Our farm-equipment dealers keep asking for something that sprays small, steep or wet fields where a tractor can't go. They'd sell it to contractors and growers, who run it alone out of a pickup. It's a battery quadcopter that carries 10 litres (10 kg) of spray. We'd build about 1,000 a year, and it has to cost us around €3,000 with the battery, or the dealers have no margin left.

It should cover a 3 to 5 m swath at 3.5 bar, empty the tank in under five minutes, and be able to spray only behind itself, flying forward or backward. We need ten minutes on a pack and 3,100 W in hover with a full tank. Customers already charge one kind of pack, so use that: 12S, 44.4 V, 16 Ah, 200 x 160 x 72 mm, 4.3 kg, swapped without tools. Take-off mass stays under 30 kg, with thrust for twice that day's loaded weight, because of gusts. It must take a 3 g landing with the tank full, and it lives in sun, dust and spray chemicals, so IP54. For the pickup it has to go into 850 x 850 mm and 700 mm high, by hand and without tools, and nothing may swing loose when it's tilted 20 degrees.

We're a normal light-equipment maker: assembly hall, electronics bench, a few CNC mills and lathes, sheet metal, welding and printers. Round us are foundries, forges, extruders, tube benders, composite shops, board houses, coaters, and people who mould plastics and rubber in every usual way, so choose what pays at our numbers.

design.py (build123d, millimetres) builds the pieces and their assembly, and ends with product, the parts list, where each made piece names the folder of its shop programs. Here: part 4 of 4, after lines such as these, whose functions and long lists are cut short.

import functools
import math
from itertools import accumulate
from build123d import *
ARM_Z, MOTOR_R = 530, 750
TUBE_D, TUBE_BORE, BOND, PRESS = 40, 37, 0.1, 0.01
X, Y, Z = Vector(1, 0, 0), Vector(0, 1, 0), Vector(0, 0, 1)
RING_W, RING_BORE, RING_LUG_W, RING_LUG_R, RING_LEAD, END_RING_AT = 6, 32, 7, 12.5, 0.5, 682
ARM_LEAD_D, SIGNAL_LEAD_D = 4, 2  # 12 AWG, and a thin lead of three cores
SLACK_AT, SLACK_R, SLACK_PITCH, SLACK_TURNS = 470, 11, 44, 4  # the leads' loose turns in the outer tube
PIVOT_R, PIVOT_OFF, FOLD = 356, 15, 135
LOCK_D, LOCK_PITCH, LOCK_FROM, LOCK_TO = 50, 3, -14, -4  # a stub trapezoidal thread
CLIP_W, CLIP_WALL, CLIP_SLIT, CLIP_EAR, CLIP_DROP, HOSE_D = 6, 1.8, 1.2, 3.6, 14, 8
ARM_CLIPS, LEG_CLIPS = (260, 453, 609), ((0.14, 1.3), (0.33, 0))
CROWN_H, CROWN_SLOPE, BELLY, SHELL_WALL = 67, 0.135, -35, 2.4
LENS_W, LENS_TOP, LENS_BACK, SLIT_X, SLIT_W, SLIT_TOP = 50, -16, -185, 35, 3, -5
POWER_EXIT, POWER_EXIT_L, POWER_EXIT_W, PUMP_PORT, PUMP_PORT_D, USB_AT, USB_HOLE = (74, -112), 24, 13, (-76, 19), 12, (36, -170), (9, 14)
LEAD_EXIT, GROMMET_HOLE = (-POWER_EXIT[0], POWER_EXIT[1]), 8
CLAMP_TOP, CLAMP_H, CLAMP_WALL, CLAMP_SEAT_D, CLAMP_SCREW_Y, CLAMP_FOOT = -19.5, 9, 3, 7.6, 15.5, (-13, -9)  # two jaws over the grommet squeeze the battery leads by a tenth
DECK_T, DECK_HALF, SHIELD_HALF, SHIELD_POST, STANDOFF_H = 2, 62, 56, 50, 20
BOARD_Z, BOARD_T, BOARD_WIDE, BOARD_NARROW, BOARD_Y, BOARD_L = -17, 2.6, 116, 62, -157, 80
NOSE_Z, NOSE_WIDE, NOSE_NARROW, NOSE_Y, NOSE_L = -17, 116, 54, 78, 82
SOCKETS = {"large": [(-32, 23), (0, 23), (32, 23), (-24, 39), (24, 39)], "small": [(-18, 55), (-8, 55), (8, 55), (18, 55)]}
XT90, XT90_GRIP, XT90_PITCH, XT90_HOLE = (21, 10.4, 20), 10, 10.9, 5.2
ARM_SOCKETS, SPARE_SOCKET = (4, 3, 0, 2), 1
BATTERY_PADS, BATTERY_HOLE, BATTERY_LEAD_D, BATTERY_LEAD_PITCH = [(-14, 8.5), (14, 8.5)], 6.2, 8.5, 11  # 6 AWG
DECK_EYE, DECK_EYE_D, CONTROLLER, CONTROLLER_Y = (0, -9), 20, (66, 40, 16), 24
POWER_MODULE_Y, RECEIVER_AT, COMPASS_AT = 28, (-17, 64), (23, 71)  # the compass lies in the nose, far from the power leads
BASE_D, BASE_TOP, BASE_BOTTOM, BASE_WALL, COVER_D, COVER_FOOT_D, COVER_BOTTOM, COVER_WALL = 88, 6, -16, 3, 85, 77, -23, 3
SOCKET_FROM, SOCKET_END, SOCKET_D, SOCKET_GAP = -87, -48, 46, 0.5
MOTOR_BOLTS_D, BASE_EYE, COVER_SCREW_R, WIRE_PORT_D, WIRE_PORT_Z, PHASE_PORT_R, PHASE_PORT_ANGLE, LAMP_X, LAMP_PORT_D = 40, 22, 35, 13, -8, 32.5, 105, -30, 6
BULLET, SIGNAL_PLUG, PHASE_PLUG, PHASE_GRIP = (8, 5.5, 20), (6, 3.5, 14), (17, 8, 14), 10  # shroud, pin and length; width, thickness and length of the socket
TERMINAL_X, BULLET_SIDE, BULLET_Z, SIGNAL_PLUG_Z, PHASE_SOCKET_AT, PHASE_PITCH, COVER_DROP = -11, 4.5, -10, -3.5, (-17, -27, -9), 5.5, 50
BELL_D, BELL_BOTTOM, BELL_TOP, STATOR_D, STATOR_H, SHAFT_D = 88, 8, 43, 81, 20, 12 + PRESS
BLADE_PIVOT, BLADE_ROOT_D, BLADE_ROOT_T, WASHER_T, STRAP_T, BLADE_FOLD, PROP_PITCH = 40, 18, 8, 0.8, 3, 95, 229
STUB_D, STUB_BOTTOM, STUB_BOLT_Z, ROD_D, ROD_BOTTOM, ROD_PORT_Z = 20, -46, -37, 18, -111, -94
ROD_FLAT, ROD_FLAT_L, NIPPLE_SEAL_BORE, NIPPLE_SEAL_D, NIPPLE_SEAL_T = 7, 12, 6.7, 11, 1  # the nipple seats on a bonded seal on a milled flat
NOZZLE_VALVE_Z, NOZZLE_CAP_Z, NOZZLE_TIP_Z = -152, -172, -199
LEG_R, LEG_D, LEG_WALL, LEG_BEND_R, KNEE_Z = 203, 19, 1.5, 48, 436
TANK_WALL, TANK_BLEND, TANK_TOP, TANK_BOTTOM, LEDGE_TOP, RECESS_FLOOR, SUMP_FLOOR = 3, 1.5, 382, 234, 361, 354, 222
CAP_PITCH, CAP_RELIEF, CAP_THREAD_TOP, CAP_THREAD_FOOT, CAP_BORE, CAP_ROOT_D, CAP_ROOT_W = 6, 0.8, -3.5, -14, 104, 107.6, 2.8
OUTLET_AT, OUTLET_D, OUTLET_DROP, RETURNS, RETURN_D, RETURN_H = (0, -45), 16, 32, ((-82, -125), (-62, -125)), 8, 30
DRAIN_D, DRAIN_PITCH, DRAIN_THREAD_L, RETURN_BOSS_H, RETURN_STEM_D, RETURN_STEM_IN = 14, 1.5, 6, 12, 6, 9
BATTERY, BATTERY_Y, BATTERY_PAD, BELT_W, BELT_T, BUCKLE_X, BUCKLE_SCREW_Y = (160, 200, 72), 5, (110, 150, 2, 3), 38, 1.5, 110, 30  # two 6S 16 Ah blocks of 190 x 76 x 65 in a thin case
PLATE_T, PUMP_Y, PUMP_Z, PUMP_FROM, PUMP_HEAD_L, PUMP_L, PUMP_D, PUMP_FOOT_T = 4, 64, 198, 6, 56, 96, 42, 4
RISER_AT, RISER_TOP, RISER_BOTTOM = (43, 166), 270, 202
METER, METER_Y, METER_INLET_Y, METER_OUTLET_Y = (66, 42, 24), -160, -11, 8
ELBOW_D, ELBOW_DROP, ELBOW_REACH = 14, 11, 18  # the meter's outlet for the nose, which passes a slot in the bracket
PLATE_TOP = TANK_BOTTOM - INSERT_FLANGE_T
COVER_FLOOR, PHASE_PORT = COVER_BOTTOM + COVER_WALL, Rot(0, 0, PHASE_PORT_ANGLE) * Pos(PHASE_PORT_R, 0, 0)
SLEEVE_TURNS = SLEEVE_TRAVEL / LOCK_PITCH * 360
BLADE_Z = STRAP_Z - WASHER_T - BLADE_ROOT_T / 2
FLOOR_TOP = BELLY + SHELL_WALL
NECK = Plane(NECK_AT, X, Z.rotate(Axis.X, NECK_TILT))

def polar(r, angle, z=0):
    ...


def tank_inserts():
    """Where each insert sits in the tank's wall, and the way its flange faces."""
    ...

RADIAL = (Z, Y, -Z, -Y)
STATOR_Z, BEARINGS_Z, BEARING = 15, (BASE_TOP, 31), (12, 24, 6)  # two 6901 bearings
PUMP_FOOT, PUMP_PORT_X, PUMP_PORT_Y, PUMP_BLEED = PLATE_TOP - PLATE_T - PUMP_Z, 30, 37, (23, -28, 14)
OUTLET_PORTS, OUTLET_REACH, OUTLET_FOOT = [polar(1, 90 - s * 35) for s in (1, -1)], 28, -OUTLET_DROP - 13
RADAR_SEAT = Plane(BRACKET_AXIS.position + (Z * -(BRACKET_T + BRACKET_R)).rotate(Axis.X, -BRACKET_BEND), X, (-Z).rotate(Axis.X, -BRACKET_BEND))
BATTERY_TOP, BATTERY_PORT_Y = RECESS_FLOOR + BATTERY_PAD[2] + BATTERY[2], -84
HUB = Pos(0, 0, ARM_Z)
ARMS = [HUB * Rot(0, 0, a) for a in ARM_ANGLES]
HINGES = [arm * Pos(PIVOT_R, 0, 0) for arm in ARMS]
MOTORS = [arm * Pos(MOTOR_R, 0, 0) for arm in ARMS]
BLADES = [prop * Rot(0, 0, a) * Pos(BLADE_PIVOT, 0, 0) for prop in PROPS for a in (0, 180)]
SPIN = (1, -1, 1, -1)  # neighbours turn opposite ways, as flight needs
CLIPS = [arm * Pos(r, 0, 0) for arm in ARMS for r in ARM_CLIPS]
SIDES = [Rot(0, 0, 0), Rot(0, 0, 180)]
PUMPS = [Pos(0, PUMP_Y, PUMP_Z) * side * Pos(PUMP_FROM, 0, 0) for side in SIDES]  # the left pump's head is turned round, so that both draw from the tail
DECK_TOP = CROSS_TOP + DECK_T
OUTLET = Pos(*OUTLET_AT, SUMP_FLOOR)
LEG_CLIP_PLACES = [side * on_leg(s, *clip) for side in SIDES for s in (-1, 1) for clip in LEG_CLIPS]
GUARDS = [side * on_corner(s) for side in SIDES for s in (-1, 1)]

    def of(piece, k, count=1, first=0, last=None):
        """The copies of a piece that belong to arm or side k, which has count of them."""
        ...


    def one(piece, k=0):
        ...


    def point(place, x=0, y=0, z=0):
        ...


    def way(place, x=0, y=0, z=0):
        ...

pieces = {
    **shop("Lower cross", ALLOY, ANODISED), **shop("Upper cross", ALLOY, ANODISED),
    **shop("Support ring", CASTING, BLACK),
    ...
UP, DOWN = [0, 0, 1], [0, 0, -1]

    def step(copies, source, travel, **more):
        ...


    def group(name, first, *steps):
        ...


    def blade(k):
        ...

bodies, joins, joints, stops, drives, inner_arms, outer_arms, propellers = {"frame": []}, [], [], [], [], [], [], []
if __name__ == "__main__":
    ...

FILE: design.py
    for k, (arm, hinge, motor) in enumerate(zip(ARMS, HINGES, MOTORS)):
        n, out, back, left, right = k + 1, way(arm, 1), way(arm, -1), way(arm, 0, 1), way(arm, 0, -1)
        rings, hinge_screws, bushes, pivot_washers, pins = of("Support ring", k, 6), of("Hinge screw", k, 8), [one("Cable bush", k), one("Phase bush", k)], of("Pivot washer", k, 2), of("Blade pin", k, 2)
        plugs, controller = [one(piece, k) for piece in ("Bullet socket", "Bullet plug", "Signal plug", "Phase plug")], one("Speed controller", k)
        clips, clip_screws, clip_nuts = (of(piece, k, 3) for piece in ("Arm clip", "Clip screw", "Clip nut"))
        inner, outer, sleeve, stator, bell = (one(piece, k) for piece in ("Inner tube", "Outer tube", "Lock sleeve", "Motor stator", "Motor bell"))
        fork, tongue, spring = (one(piece, k) for piece in ("Inner hinge", "Outer hinge", "Spring ring"))
        bodies[f"arm {n}"] = [outer, *rings[4:], *pivot_washers, *plugs, *clips[1:], *clip_screws[1:], *clip_nuts[1:], *hinge_screws[4:], *bushes, *of("Socket screw", k, 4), *of("Cover screw", k, 4), *of("Motor screw", k, 4), *of("Bearing outer ring", k, 2),
                              *(one(piece, k) for piece in ("Outer hinge", "Stop collar", "Motor base", "Socket cap", "Levelling screw", "Motor cover", "Speed controller", "Arm lamp", "Motor stator", "Motor winding",
                                                            "Nozzle rod", "Rod bolt", "Rod nut", "Nozzle body", "Nozzle nut", "Nozzle seal", "Valve button", "Nozzle cap", "Nipple seal", "Hose nipple", "Nipple nut"))]
        bodies[f"sleeve {n}"] = [sleeve, spring]
        bodies[f"rotor {n}"] = [*(one(piece, k) for piece in ("Motor bell", "Shaft washer", "Shaft screw", "Blade yoke", "Blade strap")), *of("Bearing inner ring", k, 2), *of("Yoke screw", k, 4), *pins, *of("Blade bolt", k, 2), *of("Blade spring", k, 2), *of("Blade washer", k, 4)]
        joins += [*([r, tube, "glue"] for r, tube in zip(rings, (*[inner] * 4, outer, outer))), [fork, inner, "glue"], [tongue, outer, "glue"], [one("Stop collar", k), outer, "glue"], [one("Arm seal", k), inner, "press"],
                  *([clip, tube, "clamp"] for clip, tube in zip(clips, (inner, outer, outer))), *([band, inner, "clamp"] for band in of("Leg band", k, 2)),
                  ["Upper cross-1", inner, "clamp"], ["Lower cross-1", inner, "clamp"], [one("Motor base", k), outer, "clamp"], [one("Socket cap", k), outer, "clamp"],
                  *([bush, one("Motor base", k), "press"] for bush in bushes), [controller, one("Motor cover", k), "glue"], [one("Arm lamp", k), one("Motor cover", k), "glue"],
                  *([r, stator, "press"] for r in of("Bearing outer ring", k, 2)), *([r, bell, "press"] for r in of("Bearing inner ring", k, 2)),
                  *([washer, tongue, "press"] for washer in pivot_washers), *([pin, one("Blade yoke", k), "press"] for pin in pins),
                  *([plug, controller, "press"] for plug in plugs)]
        # The sleeve locks the arm open; once it is run back, the clamped pivot washers keep the arm where it is set
        # The sleeve leaves its thread after a little over three turns and slides the rest of its way
        joints += [{"name": f"fold {n}", "type": "hinge", "on": "frame", "moves": f"arm {n}", "at": point(hinge, 0, PIVOT_OFF), "axis": UP, "range": [0, FOLD], "after": {f"lock {n}": SLEEVE_TURNS, f"blade {2 * k + 1}": 88, f"blade {2 * k + 2}": -88}, "holds_by": [pivot_washers[1], fork]},
                   {"name": f"lock {n}", "type": "screw", "on": f"arm {n}", "moves": f"sleeve {n}", "at": point(hinge), "axis": out, "pitch": LOCK_PITCH, "range": [0, SLEEVE_TURNS], "comes_out": True, "holds_by": [spring, tongue]},
                   {"name": f"rotor {n}", "type": "hinge", "on": f"arm {n}", "moves": f"rotor {n}", "at": point(motor, z=BELL_TOP / 2), "axis": UP}]
        stops += [{"joint": f"fold {n}", "at": end, "between": [tongue, fork]} for end in (0, FOLD)]
        drives.append({"joint": f"rotor {n}", "by": [stator, bell], "rated": 4, "peak": 6, "speed": 24000})
        for b in (2 * k, 2 * k + 1):
            bodies[f"blade {b + 1}"] = [blade(b)]
            joints.append({"name": f"blade {b + 1}", "type": "hinge", "on": f"rotor {n}", "moves": f"blade {b + 1}", "at": point(BLADES[b], z=BLADE_Z), "axis": UP, "range": [-BLADE_FOLD, BLADE_FOLD], "holds_by": [one("Blade washer", 2 * b), blade(b)]})
        radial = [way(arm, *w) for w in RADIAL]
        inner_arms.append(group(f"inner arm {n}", inner, step(rings[1], back, 175), step(rings[2], out, 140), step(rings[0], back, 20), step(rings[3], out, 30), step(one("Arm seal", k), back, 160), step([*of("Leg band", k, 2), clips[0]], out, 160),
                                step(fork, out, 40), *(step(s, w, 15) for s, w in zip(hinge_screws[:4], radial)), step(clip_screws[0], left, 15), step(clip_nuts[0], right, 10),
                                step(one("Leg mount", k), DOWN, 20), step(of("Band bolt", k, 2), left, 35), step(of("Band nut", k, 2), right, 10)))
        bearings = [[one("Bearing outer ring", b), one("Bearing inner ring", b)] for b in (2 * k, 2 * k + 1)]
        outer_arms += [
            group(f"tongue {n}", tongue, step(pivot_washers[0], DOWN, 20), step(pivot_washers[1], UP, 20)), step(f"@tongue {n}", out, 25), step(one("Pivot spring", k), UP, 20), step(one("Pivot screw", k), UP, 40),
            group(f"sleeve {n}", sleeve, step(spring, back, 45)), step(f"@sleeve {n}", out, 75, lead=LOCK_PITCH, at=point(hinge)),
            group(f"outer tube {n}", outer, step(rings[4], back, 40), step(rings[5], out, 30),
                  step(clips[1:], out, 260), step(clip_screws[1:], left, 15), step(clip_nuts[1:], right, 10), step(one("Stop collar", k), back, 70)),
            step(f"@outer tube {n}", out, 50), *(step(s, w, 15) for s, w in zip(hinge_screws[4:], radial)),
            # A tubular anvil backs the upper inner ring through the empty lower seat; the lower bearing goes in last, under a drift that bears on both rings, with the stator held by its tapped foot
            group(f"motor {n}", [stator, one("Motor winding", k)], step(bearings[1], UP, 15), step(bell, UP, 45), step(bearings[0], DOWN, 15), step(one("Shaft washer", k), DOWN, 10), step(one("Shaft screw", k), DOWN, 15)),
            group(f"drive {n}", one("Motor base", k), step(bushes[0], back, 55), step(bushes[1], UP, 15), step(f"@motor {n}", UP, 30), step(of("Motor screw", k, 4), DOWN, 30)),
            step(f"@drive {n}", out, 60), step(one("Socket cap", k), UP, 45), step(of("Socket screw", k, 4), UP, 20), step(one("Levelling screw", k), UP, 15),
            group(f"cover {n}", one("Motor cover", k), step(controller, UP, 20), step(one("Arm lamp", k), DOWN, 10), step(plugs[:3], back, 15), step(plugs[3], out, 10)),
            step(f"@cover {n}", DOWN, COVER_DROP), step(of("Cover screw", k, 4), DOWN, 20),
            group(f"nozzle head {n}", [one(piece, k) for piece in ("Nozzle body", "Valve button", "Nozzle cap")], step(one("Nozzle nut", k), UP, 20), step(one("Nozzle seal", k), UP, 12)),
            group(f"nozzle {n}", one("Nozzle rod", k), step(f"@nozzle head {n}", DOWN, 15), step(one("Nipple seal", k), back, 10), step([one("Hose nipple", k), one("Nipple nut", k)], back, 10)),
            step(f"@nozzle {n}", DOWN, 30), step(one("Rod bolt", k), left, 30), step(one("Rod nut", k), right, 10)]
        propellers += [group(f"yoke {n}", one("Blade yoke", k), step(pins, DOWN, 25)), step(f"@yoke {n}", UP, 20), step(of("Yoke screw", k, 4), UP, 25),
                       step(of("Blade spring", k, 2), UP, 15), step(of("Blade washer", k, 4)[::2], UP, 15), step([blade(2 * k), blade(2 * k + 1)], UP, 20),
                       step(of("Blade washer", k, 4)[1::2], UP, 10), step(one("Blade strap", k), UP, 10), step(of("Blade bolt", k, 2), UP, 25)]

    legs = []
    for k, side in enumerate(SIDES):
        frame, bar, links, leg_clips = one("Leg frame", k), one("Crossbar", k), of("Crossbar link", k, 2), of("Leg clip", k, 4)
        # The blind rivets are upset behind the wall; the bulge is not drawn
        joins += [*([piece, frame, "glue"] for piece in (*of("Corner guard", k, 2), *of("Skid pad", k, 2))), *([clip, frame, "clamp"] for clip in leg_clips), *([plug, bar, "press"] for plug in of("Tube plug", k, 2)),
                  *([rivet, piece, "crimp"] for r, rivet in enumerate(of("Rivet", k, 4)) for piece in (links[r // 2], (frame, bar)[r % 2]))]
        legs += [group(f"crossbar {k + 1}", bar, step(links, UP, 35), step(of("Rivet", k, 4)[1::2], way(side, 1), 15), step([*of("Tube plug", k, 2), *of("Crossbar spacer", k, 2)], UP, 15)),
                 group(f"leg {k + 1}", frame, {"put": leg_clips, "along": frame}, *(step(one("Corner guard", g), way(GUARDS[g], 1), 50) for g in (2 * k, 2 * k + 1)),
                       step(of("Skid pad", k, 2), DOWN, 35), *(step(one(piece, len(CLIPS) + c), way(LEG_CLIP_PLACES[c], 0, s), 15) for c in range(4 * k, 4 * k + 4) for piece, s in (("Clip screw", 1), ("Clip nut", -1))),
                       step(f"@crossbar {k + 1}", UP, 55), step(of("Rivet", k, 4)[::2], way(side, 1), 15)),
                 step(f"@leg {k + 1}", DOWN, 30)]
        bodies[f"pump rotor {k + 1}"] = [one("Pump rotor", k)]
        joints.append({"name": f"pump {k + 1}", "type": "hinge", "on": "frame", "moves": f"pump rotor {k + 1}", "at": point(PUMPS[k], PUMP_HEAD_L + 18), "axis": way(side, 1)})
        drives.append({"joint": f"pump {k + 1}", "by": [one("Pump body", k), one("Pump rotor", k)], "rated": 0.19, "peak": 0.45, "speed": 18000})
    legs += [s for k, arm in enumerate(ARMS) for s in (step(one("Leg bolt", k), way(arm, 0, 1), 40), step(one("Leg nut", k), way(arm, 0, -1), 10))]

    inserts = of("Tank insert", 0, len(tank_inserts()))
    joins += [*([piece, "Tank-1", "weld"] for piece in ("Neck ring-1", "Tank outlet-1", *of("Return boss", 0, 2))),
              *([one("Return elbow", k), one("Return boss", k), "press"] for k in (0, 1)),
              ["Cap gasket-1", "Filler cap-1", "press"], ["Air valve-1", "Filler cap-1", "press"],
              ["Battery pad-1", "Tank-1", "rests"], ["Battery-1", "Battery pad-1", "rests"],  # the strap, drawn tight, holds both down in the recess
              ["Battery plug-1", "Battery-1", "press"],  # this and the board's plugs hold by their sprung contacts
              *([piece, "Lower shell-1", "glue"] for piece in ("Tail lens-1", "Vent membrane-1", "Status lamp-1", "USB socket-1")),
              *([piece, "Lower shell-1", "snap"] for piece in ("Power exit plug-1", "Power grommet-1")),
              *([socket, "Distribution board-1", "solder"] for socket in (*of("Large socket", 0, 5), *of("Small socket", 0, 4))),
              *(join for k, used in enumerate(ARM_SOCKETS) for join in ([one("Large plug", k), one("Large socket", used), "press"], [one("Small plug", k), one("Small socket", k), "press"])),
              ["Blanking plug-1", one("Large socket", SPARE_SOCKET), "press"],
              # The avionics stick on foam adhesive pads, which are not drawn
              *([piece, "Nose plate-1", "glue"] for piece in ("Power module-1", "Receiver-1", "Compass-1")), ["Flight controller-1", "Controller plate-1", "glue"], ["Satellite antenna-1", "Shield plate-1", "glue"]]
    neck = list(NECK.z_dir)
    bodies.update({"filler cap": ["Filler cap-1", "Cap gasket-1", "Air valve-1"], "service cap": ["USB cap-1"], "drain plug": ["Drain plug-1"]})
    joints += [{"name": "filler", "type": "screw", "on": "frame", "moves": "filler cap", "at": list(NECK.origin), "axis": neck, "pitch": CAP_PITCH, "range": [0, 720], "comes_out": True},
               {"name": "drain", "type": "screw", "on": "frame", "moves": "drain plug", "at": point(OUTLET, z=OUTLET_FOOT), "axis": DOWN, "pitch": DRAIN_PITCH, "range": [0, 360 * DRAIN_THREAD_L / DRAIN_PITCH], "comes_out": True},
               {"name": "service cap", "type": "slide", "on": "frame", "moves": "service cap", "at": point(HUB, *USB_AT, BELLY), "axis": DOWN, "range": [0, 20], "comes_out": True, "holds_by": ["USB cap-1", "Lower shell-1"]}]
    order = [
        {"put": ["Lower cross-1"]}, *inner_arms, *(step(f"@inner arm {k + 1}", UP, 50) for k in range(4)),
        step("Upper cross-1", UP, 30), step(of("Washer", 0, 8), UP, 20), step(of("Cross screw", 0, 8), UP, 40), step(of("Tube screw", 0, 4), UP, 15),
        group("board", "Distribution board-1", step([*of("Large socket", 0, 5), *of("Small socket", 0, 4)], UP, 10)),
        group("lead clamp", "Lead clamp-1", step("Lead clamp-2", [1, 0, 0], 10), step(of("Clamp screw", 0, 2), [1, 0, 0], 15), step(of("Clamp nut", 0, 2), [-1, 0, 0], 10)),
        group("belly", "Lower shell-1", step("Tail lens-1", DOWN, 25), step(["Vent membrane-1", "Status lamp-1", "USB socket-1"], UP, 40), step(["USB cap-1", "Power exit plug-1", "Power grommet-1", "Belly connector-1"], DOWN, 15), step("Connector nut-1", UP, 40),
              step("@board", UP, 40), step("Nose plate-1", UP, 40), step(of("Board screw", 0, 8), UP, 40), step("@lead clamp", UP, 40), step(of("Clamp foot screw", 0, 2), UP, 40),
              step(["Power module-1", "Receiver-1", "Compass-1"], UP, 40)),
        step("@belly", DOWN, 80), step(of("Belly screw", 0, 4), DOWN, 25), step(of("Arm retainer", 0, 4), UP, 30), step(of("Retainer screw", 0, 8), UP, 30),
        *outer_arms, *legs, step([*of("Large plug", 0, 4), "Blanking plug-1", *of("Small plug", 0, 4)], UP, 20),
        group("deck", "Controller plate-1", step(of("Standoff", 0, 4), UP, 10), step(of("Standoff screw", 0, 4), DOWN, 10)),
        step("@deck", UP, 20), step(of("Deck screw", 0, 4), UP, 30), step("Flight controller-1", UP, 30), step("Shield plate-1", UP, 10), step(of("Standoff screw", 1, 4), UP, 10), step("Satellite antenna-1", UP, 10),
        step("Canopy-1", UP, 80), step(of("Canopy screw", 0, 8), DOWN, 60),
        group("sensors", "Radar bracket-1", step("Radar-1", list(RADAR_SEAT.z_dir), 15), step(of("Sensor screw", 0, 2), list(-RADAR_SEAT.z_dir), 10), step("Flow meter-1", UP, 40), step(of("Sensor screw", 1, 2), DOWN, 10)),
        group("pump plate", "Pump plate-1", step("Riser tee-1", UP, 20), step("Riser elbow-1", DOWN, 15)),
        group("cap", "Filler cap-1", step("Cap gasket-1", list(-NECK.z_dir), 25), step("Air valve-1", neck, 15)),
        group("tank", "Tank-1", step(inserts[8:], UP, 40), step(inserts[:8], DOWN, 20), step("Neck ring-1", neck, 10),
              step(["Tank outlet-1", "Drain plug-1"], DOWN, 15), step(of("Return boss", 0, 2), UP, 15), step(of("Return elbow", 0, 2), UP, 15),
              step(of("Ledge nut", 0, 4), DOWN, 30), step(of("Tank hanger", 0, 2), UP, 30), step(of("Washer", 3, 4), UP, 40), step(of("Hanger screw", 0, 4), UP, 40),
              step("@pump plate", DOWN, 20), step("@sensors", DOWN, 20), step(of("Washer", 4, 4), DOWN, 15), step(of("Plate screw", 0, 8), DOWN, 15),
              *(step([one("Pump body", k), one("Pump rotor", k)], DOWN, 20) for k in (0, 1)), step(of("Pump screw", 0, 8), DOWN, 60), step("@cap", neck, 25, lead=CAP_PITCH, at=list(NECK.origin)),
              step("Battery pad-1", UP, 45), step(["Battery strap-1", *of("Strap loop", 0, 2)], UP, 25), step(of("Loop screw", 0, 4), UP, 25)),
        step("@tank", DOWN, 100), step(of("Washer", 2, 4), UP, 10), step(of("Hanger bolt", 0, 4), UP, 35), *propellers,
        {"put": ["Battery-1"], "path": [[0, 0, 30], [0, 330, 0]]}, step("Battery plug-1", UP, 15)]

    def route(d, finish, *legs):
        """A cable or hose through points; each leg is a body, a place, and points in that place."""
        stations = [(body, Vector(point(place, *p))) for body, place, *points in legs for p in points]
        ways = [((stations[min(k + 1, len(stations) - 1)][1] - p).normalized() if k < len(stations) - 1 else Vector()) + ((p - stations[k - 1][1]).normalized() if k else Vector()) for k, (_, p) in enumerate(stations)]
        return {"d": d, "finish": finish, "through": [[body, list(p), [round(v, 3) for v in w.normalized()]] for (body, p), w in zip(stations, ways)]}

    # Rails: 44.4 V from the battery, 70 A in hover, 180 A at the drives' rated torque and 270 A for seconds at their peak, through its 250 A fuse, the anti-spark plug (the only isolator) and two 6 AWG leads to the distribution board;
    # 5 V 3 A from the power module to the flight controller, which feeds the antenna, compass, receiver, status lamp, USB socket and flow meter.
    # Each motor, 42 A rated and 63 A at peak: three 12 AWG phase leads, which lie half a turn round the base's wall, to a 75 A plug on the 80 A speed controller; this feeds the arm lamp too.
    # Each speed controller, 67 A at peak: two 12 AWG leads from an XT90 socket and a signal lead from the flight controller; all three end in plugs on it, which pass the base's port one by one before its slit bush goes in.
    # Pumps, radar and power module: 44.4 V from XT30 sockets, each behind a 5 A fuse; pumps and radar have it with their signals, through the belly connector and a lead of several cores to each.
    # In each arm the three leads run in a braided sleeve, which is not drawn; four loose turns in the outer tube give 150 mm, of which folding draws out 45 and the lowered cover 45
    top, low = BOARD_Z + BOARD_T + XT90[2] + XT90_GRIP, BOARD_Z + BOARD_T + 16
    inside = lambda *points: ("frame", HUB, *points)
    outside = lambda *points: ("frame", Pos(), *points)
    cables = []
    for k, (arm, motor, (px, py)) in enumerate(zip(ARMS, MOTORS, (SOCKETS["large"][i] for i in ARM_SOCKETS))):
        side, body, nose = math.copysign(1, px), f"arm {k + 1}", k < 2

        def arm_lead(d, finish, start, y, phase, port, plug):
            """From the shell through the hinge and the base's port, at (y, z), to its plug, given as (y, z, length)."""
            (*seat, length), slack = plug, [Vector(SLACK_AT + SLACK_PITCH * q / 4, SLACK_R, 0).rotate(Axis.X, phase + 90 * q) for q in range(4 * SLACK_TURNS + 1)]
            return route(d, finish, inside(*start), ("frame", arm, (56, y + 1, 0), (120, y, 0), (PIVOT_R - 60, y, 0), (PIVOT_R - 20, y, 0)), (body, arm, (PIVOT_R + 16, y, 0), (PIVOT_R + 60, y, 0), *slack),
                         (body, motor, (END_RING_AT - MOTOR_R, *port), (SOCKET_END - 4, *port), (SOCKET_END + 6, *port), (TERMINAL_X - length, *seat), (TERMINAL_X - length + 4, *seat)))

        for pole, finish in ((1, "red rubber"), (-1, "black rubber")):
            x, y, z = px + XT90_PITCH / 2 * pole, BOARD_Y + py, 2.2 * pole
            turn = [(side * 5, -36, z), (side * 6, -8, z), (side * 17, 16, z)] if nose else [(side * 1, -36, z), (side * -7, -14, z), (side * -6, 4, z), (side * 6, 11, z), (side * 18, 3, z), (side * 26, -18, z)]
            start = [(x, y, top), (x, y + 1, top + 5), (x * 0.9, y + 15, top + 16), (px * 0.55 + z, -86, 20), (side * (6 if nose else 2), -60, z + 2), *turn]
            cables.append(arm_lead(ARM_LEAD_D, finish, start, 2.5 + z, 300 + 60 * pole, (z, WIRE_PORT_Z - 1), (pole * BULLET_SIDE, BULLET_Z, BULLET[2])))
        x = side * (2 if nose else 6)
        start = [(x, CONTROLLER_Y - CONTROLLER[1] / 2 - 2, DECK_TOP + 8), (x, -3, DECK_TOP + 7), (x, -8, DECK_TOP - 2), (x, -7 if nose else -9, 12), (side * 12, 5 if nose else -14, 7)]
        cables.append(arm_lead(SIGNAL_LEAD_D, "white rubber", start, -4, 120, (0, WIRE_PORT_Z + 3), (0, SIGNAL_PLUG_Z, SIGNAL_PLUG[2])))
        # The phase leads leave their plug one over another, and close up to a bundle on the way round
        for level, r, z, across, along in ((1, 27, -10.5, 0, -2.4), (0, 29.1, -14.4, 2.2, 1.3), (-1, 24.8, -14.4, -2.2, 1.3)):
            plug = Vector(PHASE_SOCKET_AT) + X * (PHASE_PLUG[2] + PHASE_GRIP) + Z * (level * PHASE_PITCH)
            loop = [polar(28.6, -45, plug.Z), polar(r + 4, 0, (plug.Z + z) / 2), polar(r, 45, z)]
            rise = [(across - 3, -16, z), (across - 0.8, 0.7 * along - 4.3, 0.7 * z + 0.6), (across, along, 2), (across, along, STATOR_Z - 3)]
            cables.append(route(ARM_LEAD_D, "black rubber", (body, motor, plug, plug + Vector(7, 1.5), *loop), (body, motor * PHASE_PORT, *rise)))
        cables.append(route(2, "black rubber", (body, motor, (-16, 0, -18.2), (-23, 0, -17.2), (LAMP_X + 2, 0, -18.6), (LAMP_X, 0, COVER_BOTTOM))))
    arches = ([(-73, -120, -8), (-70, -127, 3), (-59, -143, 15), (-38, -154, 17), (-19, -151, 3)], [(-73, -109, -8), (-69, -117, 6), (-56, -136, 24), (-30, -151, 32), (-3, -152, 24), (11, -149, 4)])
    for pole, finish, (px, py), arch in zip((-1, 1), ("red rubber", "black rubber"), BATTERY_PADS, arches):
        x, y, port_y, z = LEAD_EXIT[0], LEAD_EXIT[1] + BATTERY_LEAD_PITCH / 2 * pole, BATTERY_Y + BATTERY_PORT_Y, BATTERY_TOP + 10 + 5 * pole
        cables.append(route(BATTERY_LEAD_D, finish, outside((-17, port_y, z), (-32, port_y - 3, z + 1), (-57, y + 15, z + 12), (x + 2, y + 2, 475 + 3 * pole)),
                            inside((x, y, BELLY - 6), (x, y, BELLY + 1), (x, y, CLAMP_TOP - CLAMP_H), (x, y, CLAMP_TOP), *arch, (px, BOARD_Y + py, BOARD_Z + BOARD_T))))
    for (px, py), (ex, ey, ez), more in zip(SOCKETS["small"], ((*PUMP_PORT, BELLY + 10), (*PUMP_PORT, BELLY + 10), (0, NOSE_Y + 13, NOSE_Z + 9), (*PUMP_PORT, BELLY + 10)), (-3, 3, 0, 0)):
        y, side = BOARD_Y + py, -1 if ex else 1
        over = [(px, y, low), (px + side, y + 1, low + 10), (px + side * 10, y + 7, low + 23), (side * 46, -82, 28), (side * (70 + more), -62, 27), (side * (80 + more), -24, 22)]
        ends = [(ex + more, ey - 4, -2), (ex + more, ey, ez)] if ex else [(78, 40, 26), (62, 66, 26), (24, 72, 8), (6, 80, ez), (ex, ey, ez)]
        cables.append(route(3.5, "black rubber", inside(*over, *ends)))
    face, z, (rx, ry), (cx, cy) = CONTROLLER[1] / 2 + 2, DECK_TOP + 8, RECEIVER_AT, COMPASS_AT
    cables += [route(3, "grey rubber", inside(*points)) for points in (
        [(-4, NOSE_Y + 13, NOSE_Z + 9), (-5, 80, -5), (-10, 73, 14), (-14, 62, z - 1), (-16, CONTROLLER_Y + face, z)],
        [(rx, NOSE_Y + ry - 16, NOSE_Z + 8), (rx, NOSE_Y + ry - 20, NOSE_Z + 16), (rx, NOSE_Y + 28, 12), (-20, 68, z - 2), (-20, CONTROLLER_Y + face, z)],
        [(cx, NOSE_Y + cy - 11, NOSE_Z + 6.5), (cx, NOSE_Y + cy - 22, NOSE_Z + 13), (cx - 3, NOSE_Y + 30, 12), (14, 68, z - 2), (13, CONTROLLER_Y + face, z)],
        [(0, 35, DECK_TOP + STANDOFF_H + 6), (2, 46, DECK_TOP + STANDOFF_H + 5), (8, 58, 44), (14, 56, z + 1), (19, CONTROLLER_Y + face, z)],
        [(0, LENS_BACK + 11, FLOOR_TOP + 7), (4, -168, -22), (18, -166, -2), (22, -146, 35), (18, -80, 38), (22, -20, z), (22, CONTROLLER_Y - face, z)],
        [(*USB_AT, FLOOR_TOP + 16), (USB_AT[0] + 2, USB_AT[1] + 2, 4), (46, -140, 34), (34, -80, 36), (26, -20, z), (26, CONTROLLER_Y - face, z)],
        [(PUMP_PORT[0], PUMP_PORT[1] + 3, BELLY + 10), (-76, 18, 6), (-66, 2, 31), (-40, -14, z), (-24, -8, z), (-22, CONTROLLER_Y - face, z)])]
    drop = [(*PUMP_PORT, ARM_Z + BELLY - 12), (-79, 26, 470), (-100, 76, 472), (-120, 130, 464), (-126, 156, 420), (-126, 166, 350), (-122, 167, 292), (-98, 146, 242)]
    for dx, end in ((-3.6, [(-88, 110, 210), (-80, PUMP_Y + PUMP_D / 2, PUMP_Z)]), (3.6, [(-50, 124, 222), (10, 116, 220), (70, 110, 212), (80, PUMP_Y + PUMP_D / 2, PUMP_Z + 2)]),
                    (0, [(-56, 119, 219), (-12, 106, 220), (0, 70, 222), (7, 33, 222), (35, 14, 224), (39, -40, 227), (33, -96, 227), (29, -118, 232), (24, METER_Y + METER[1] / 2, 243)])):
        cables.append(route(3.5, "black rubber", outside(*((x + dx, y, z) for x, y, z in drop), *end)))
    cables.append(route(3, "black rubber", outside((0, METER_Y, PLATE_TOP + METER[2]), (4, METER_Y - 2, 266), (22, -174, 272), (28, -188, 272))))

    # Liquid: sump, outlet, 12 mm hoses, two pumps, and from each its own channel of the flow meter; the left one feeds the tail nozzles, the right one the nose nozzles by the riser.
    # A 6 mm hose from each pump's head ends at a relief valve on the tank, which is shut at spraying pressure; its button bleeds the pump.
    port_x, outlet, meter_z, inlet_y = PUMP_FROM + PUMP_PORT_X, Vector(*OUTLET_AT, SUMP_FLOOR - OUTLET_DROP), PLATE_TOP + METER[2] / 2, METER_Y + METER_INLET_Y
    cables += [route(12, "white plastic", outside(outlet + port * OUTLET_REACH, outlet + port * (OUTLET_REACH + 16), (s * (port_x - 1.5), 12, PUMP_Z - 2), (s * port_x, PUMP_Y - PUMP_PORT_Y, PUMP_Z))) for s, port in zip((1, -1), OUTLET_PORTS)]
    to_meter = [(port_x, PUMP_Y + PUMP_PORT_Y, PUMP_Z), (port_x + 5, 118, PUMP_Z), (80, 135, 208), (112, 90, 225), (104, 0, 227), (102, -100, 226), (98, -143, 229), (81, -166, 239), (60, inlet_y, meter_z), (48, inlet_y, meter_z)]
    to_riser = [*((0, inlet_y + ELBOW_REACH + run, PLATE_TOP - ELBOW_DROP) for run in (0, 16)), (10, -96, 215), (22, -48, 206), (10, -5, 206), (0, 34, 206), (1, 84, 206), (15, 109, 205), (36, 126, RISER_BOTTOM), (RISER_AT[0], RISER_AT[1] - 24, RISER_BOTTOM)]
    cables += [route(HOSE_D, "white plastic", outside(*points)) for points in (to_meter, [(-x, y, z) for x, y, z in to_meter], to_riser)]
    for s, (x, y), under in zip((-1, 1), RETURNS, ([(-48, -6, 217)], [(-42, -32, 217), (-10, -4, 215), (20, 10, 214)])):
        bleed = Vector(s * (PUMP_FROM + PUMP_BLEED[0]), PUMP_Y + PUMP_BLEED[1], PUMP_Z + PUMP_BLEED[2])
        cables.append(route(6, "white plastic", outside((x, y - 18, TANK_TOP + RETURN_H), (x, y - 28, TANK_TOP + 26), (x, -164, 384), (x - 1, -156, 300), (x - 1, -136, 250), (x + 2, -106, 227), (x + 4, -70, 222), *under, bleed - Y * 12, bleed)))
    for k, (arm, motor, leg) in enumerate(zip(ARMS, MOTORS, (1, 2, 3, 0))):
        s, nose, hose = (1 if k in (0, 3) else -1), k < 2, -TUBE_D / 2 - CLIP_DROP
        start = [(RISER_AT[0] + s * 24, RISER_AT[1], RISER_TOP), (RISER_AT[0] + s * 40, RISER_AT[1] + 2, RISER_TOP - 2), (s * 120, 174, 249), (s * 156, 181, 246), (s * 177, 185, 261)] if nose else [
            (s * 48, METER_Y + METER_OUTLET_Y, meter_z), (s * 66, METER_Y + METER_OUTLET_Y - 1, meter_z), (s * 120, -168, 240 + 4 * s), (s * 156, -180, 245 + s), (s * 177, -185, 261)]
        eye = -LEG_D / 2 - CLIP_DROP
        upper, lower = LEG_CLIP_PLACES[2 * leg:2 * leg + 2]
        cables.append(route(HOSE_D, "white plastic", outside(*start), ("frame", lower, (4, 0, eye), (-14, 0, eye)), ("frame", upper, (16, 0, eye), (0, 0, eye), (-16, 0, eye)),
                            ("frame", arm, (230, 0, -74), (236, 0, -46), (ARM_CLIPS[0] - 6, 0, hose - 0.5), (ARM_CLIPS[0] + 14, 0, hose), (PIVOT_R - 30, 0, hose - 2)),
                            (f"arm {k + 1}", arm, (PIVOT_R + 50, 0, hose - 2), (ARM_CLIPS[1], 0, hose), (ARM_CLIPS[2] - 20, 0, hose), (ARM_CLIPS[2], 0, hose), (ARM_CLIPS[2] + 16, 0, hose - 2), (664, 0, -64), (706, 0, ROD_PORT_Z + 1), (MOTOR_R - ROD_FLAT - NIPPLE_SEAL_T - 13, 0, ROD_PORT_Z))))

    spin = {f"rotor {k + 1}": 1800 * turn for k, turn in enumerate(SPIN)}
    every = lambda joint, value: {f"{joint} {k + 1}": value for k in range(4)}
    product = {
        "name": "X410S agricultural spraying quadcopter",
        "yearly": 1000,
        "pieces": pieces, "bodies": bodies, "joins": joins, "joints": joints, "stops": stops, "drives": drives, "cables": cables, "order": order,
        "tools": [{"on": "Tank-1", "at": [0, 0, 300], "payload_kg": 10}],
        "balances": True,
        "carries": [{"on": ["Tank-1"], "newtons": 98}],
        "show": [{"move": {**spin, "pump 1": 1440, "pump 2": 1440}, "seconds": 3, "steady": True},
                 {"move": every("lock", SLEEVE_TURNS), "seconds": 1},
                 {"move": {f"blade {b + 1}": 88 * (-1) ** b for b in range(8)}, "seconds": 0.8},
                 {"move": every("fold", FOLD), "seconds": 1.6}],
        "spec": {"grams": 15600, "volts": 44.4, "watts": 3100, "ip": 54, "run_hours": 0.17,
                 "flows": [{"of": "water", "bar": 3.5, "in": point(MOTORS[0], -ROD_D / 2 - 10, 0, ROD_PORT_Z), "out": point(MOTORS[0], z=NOZZLE_TIP_Z + 2), "bore": 1}]},
    }
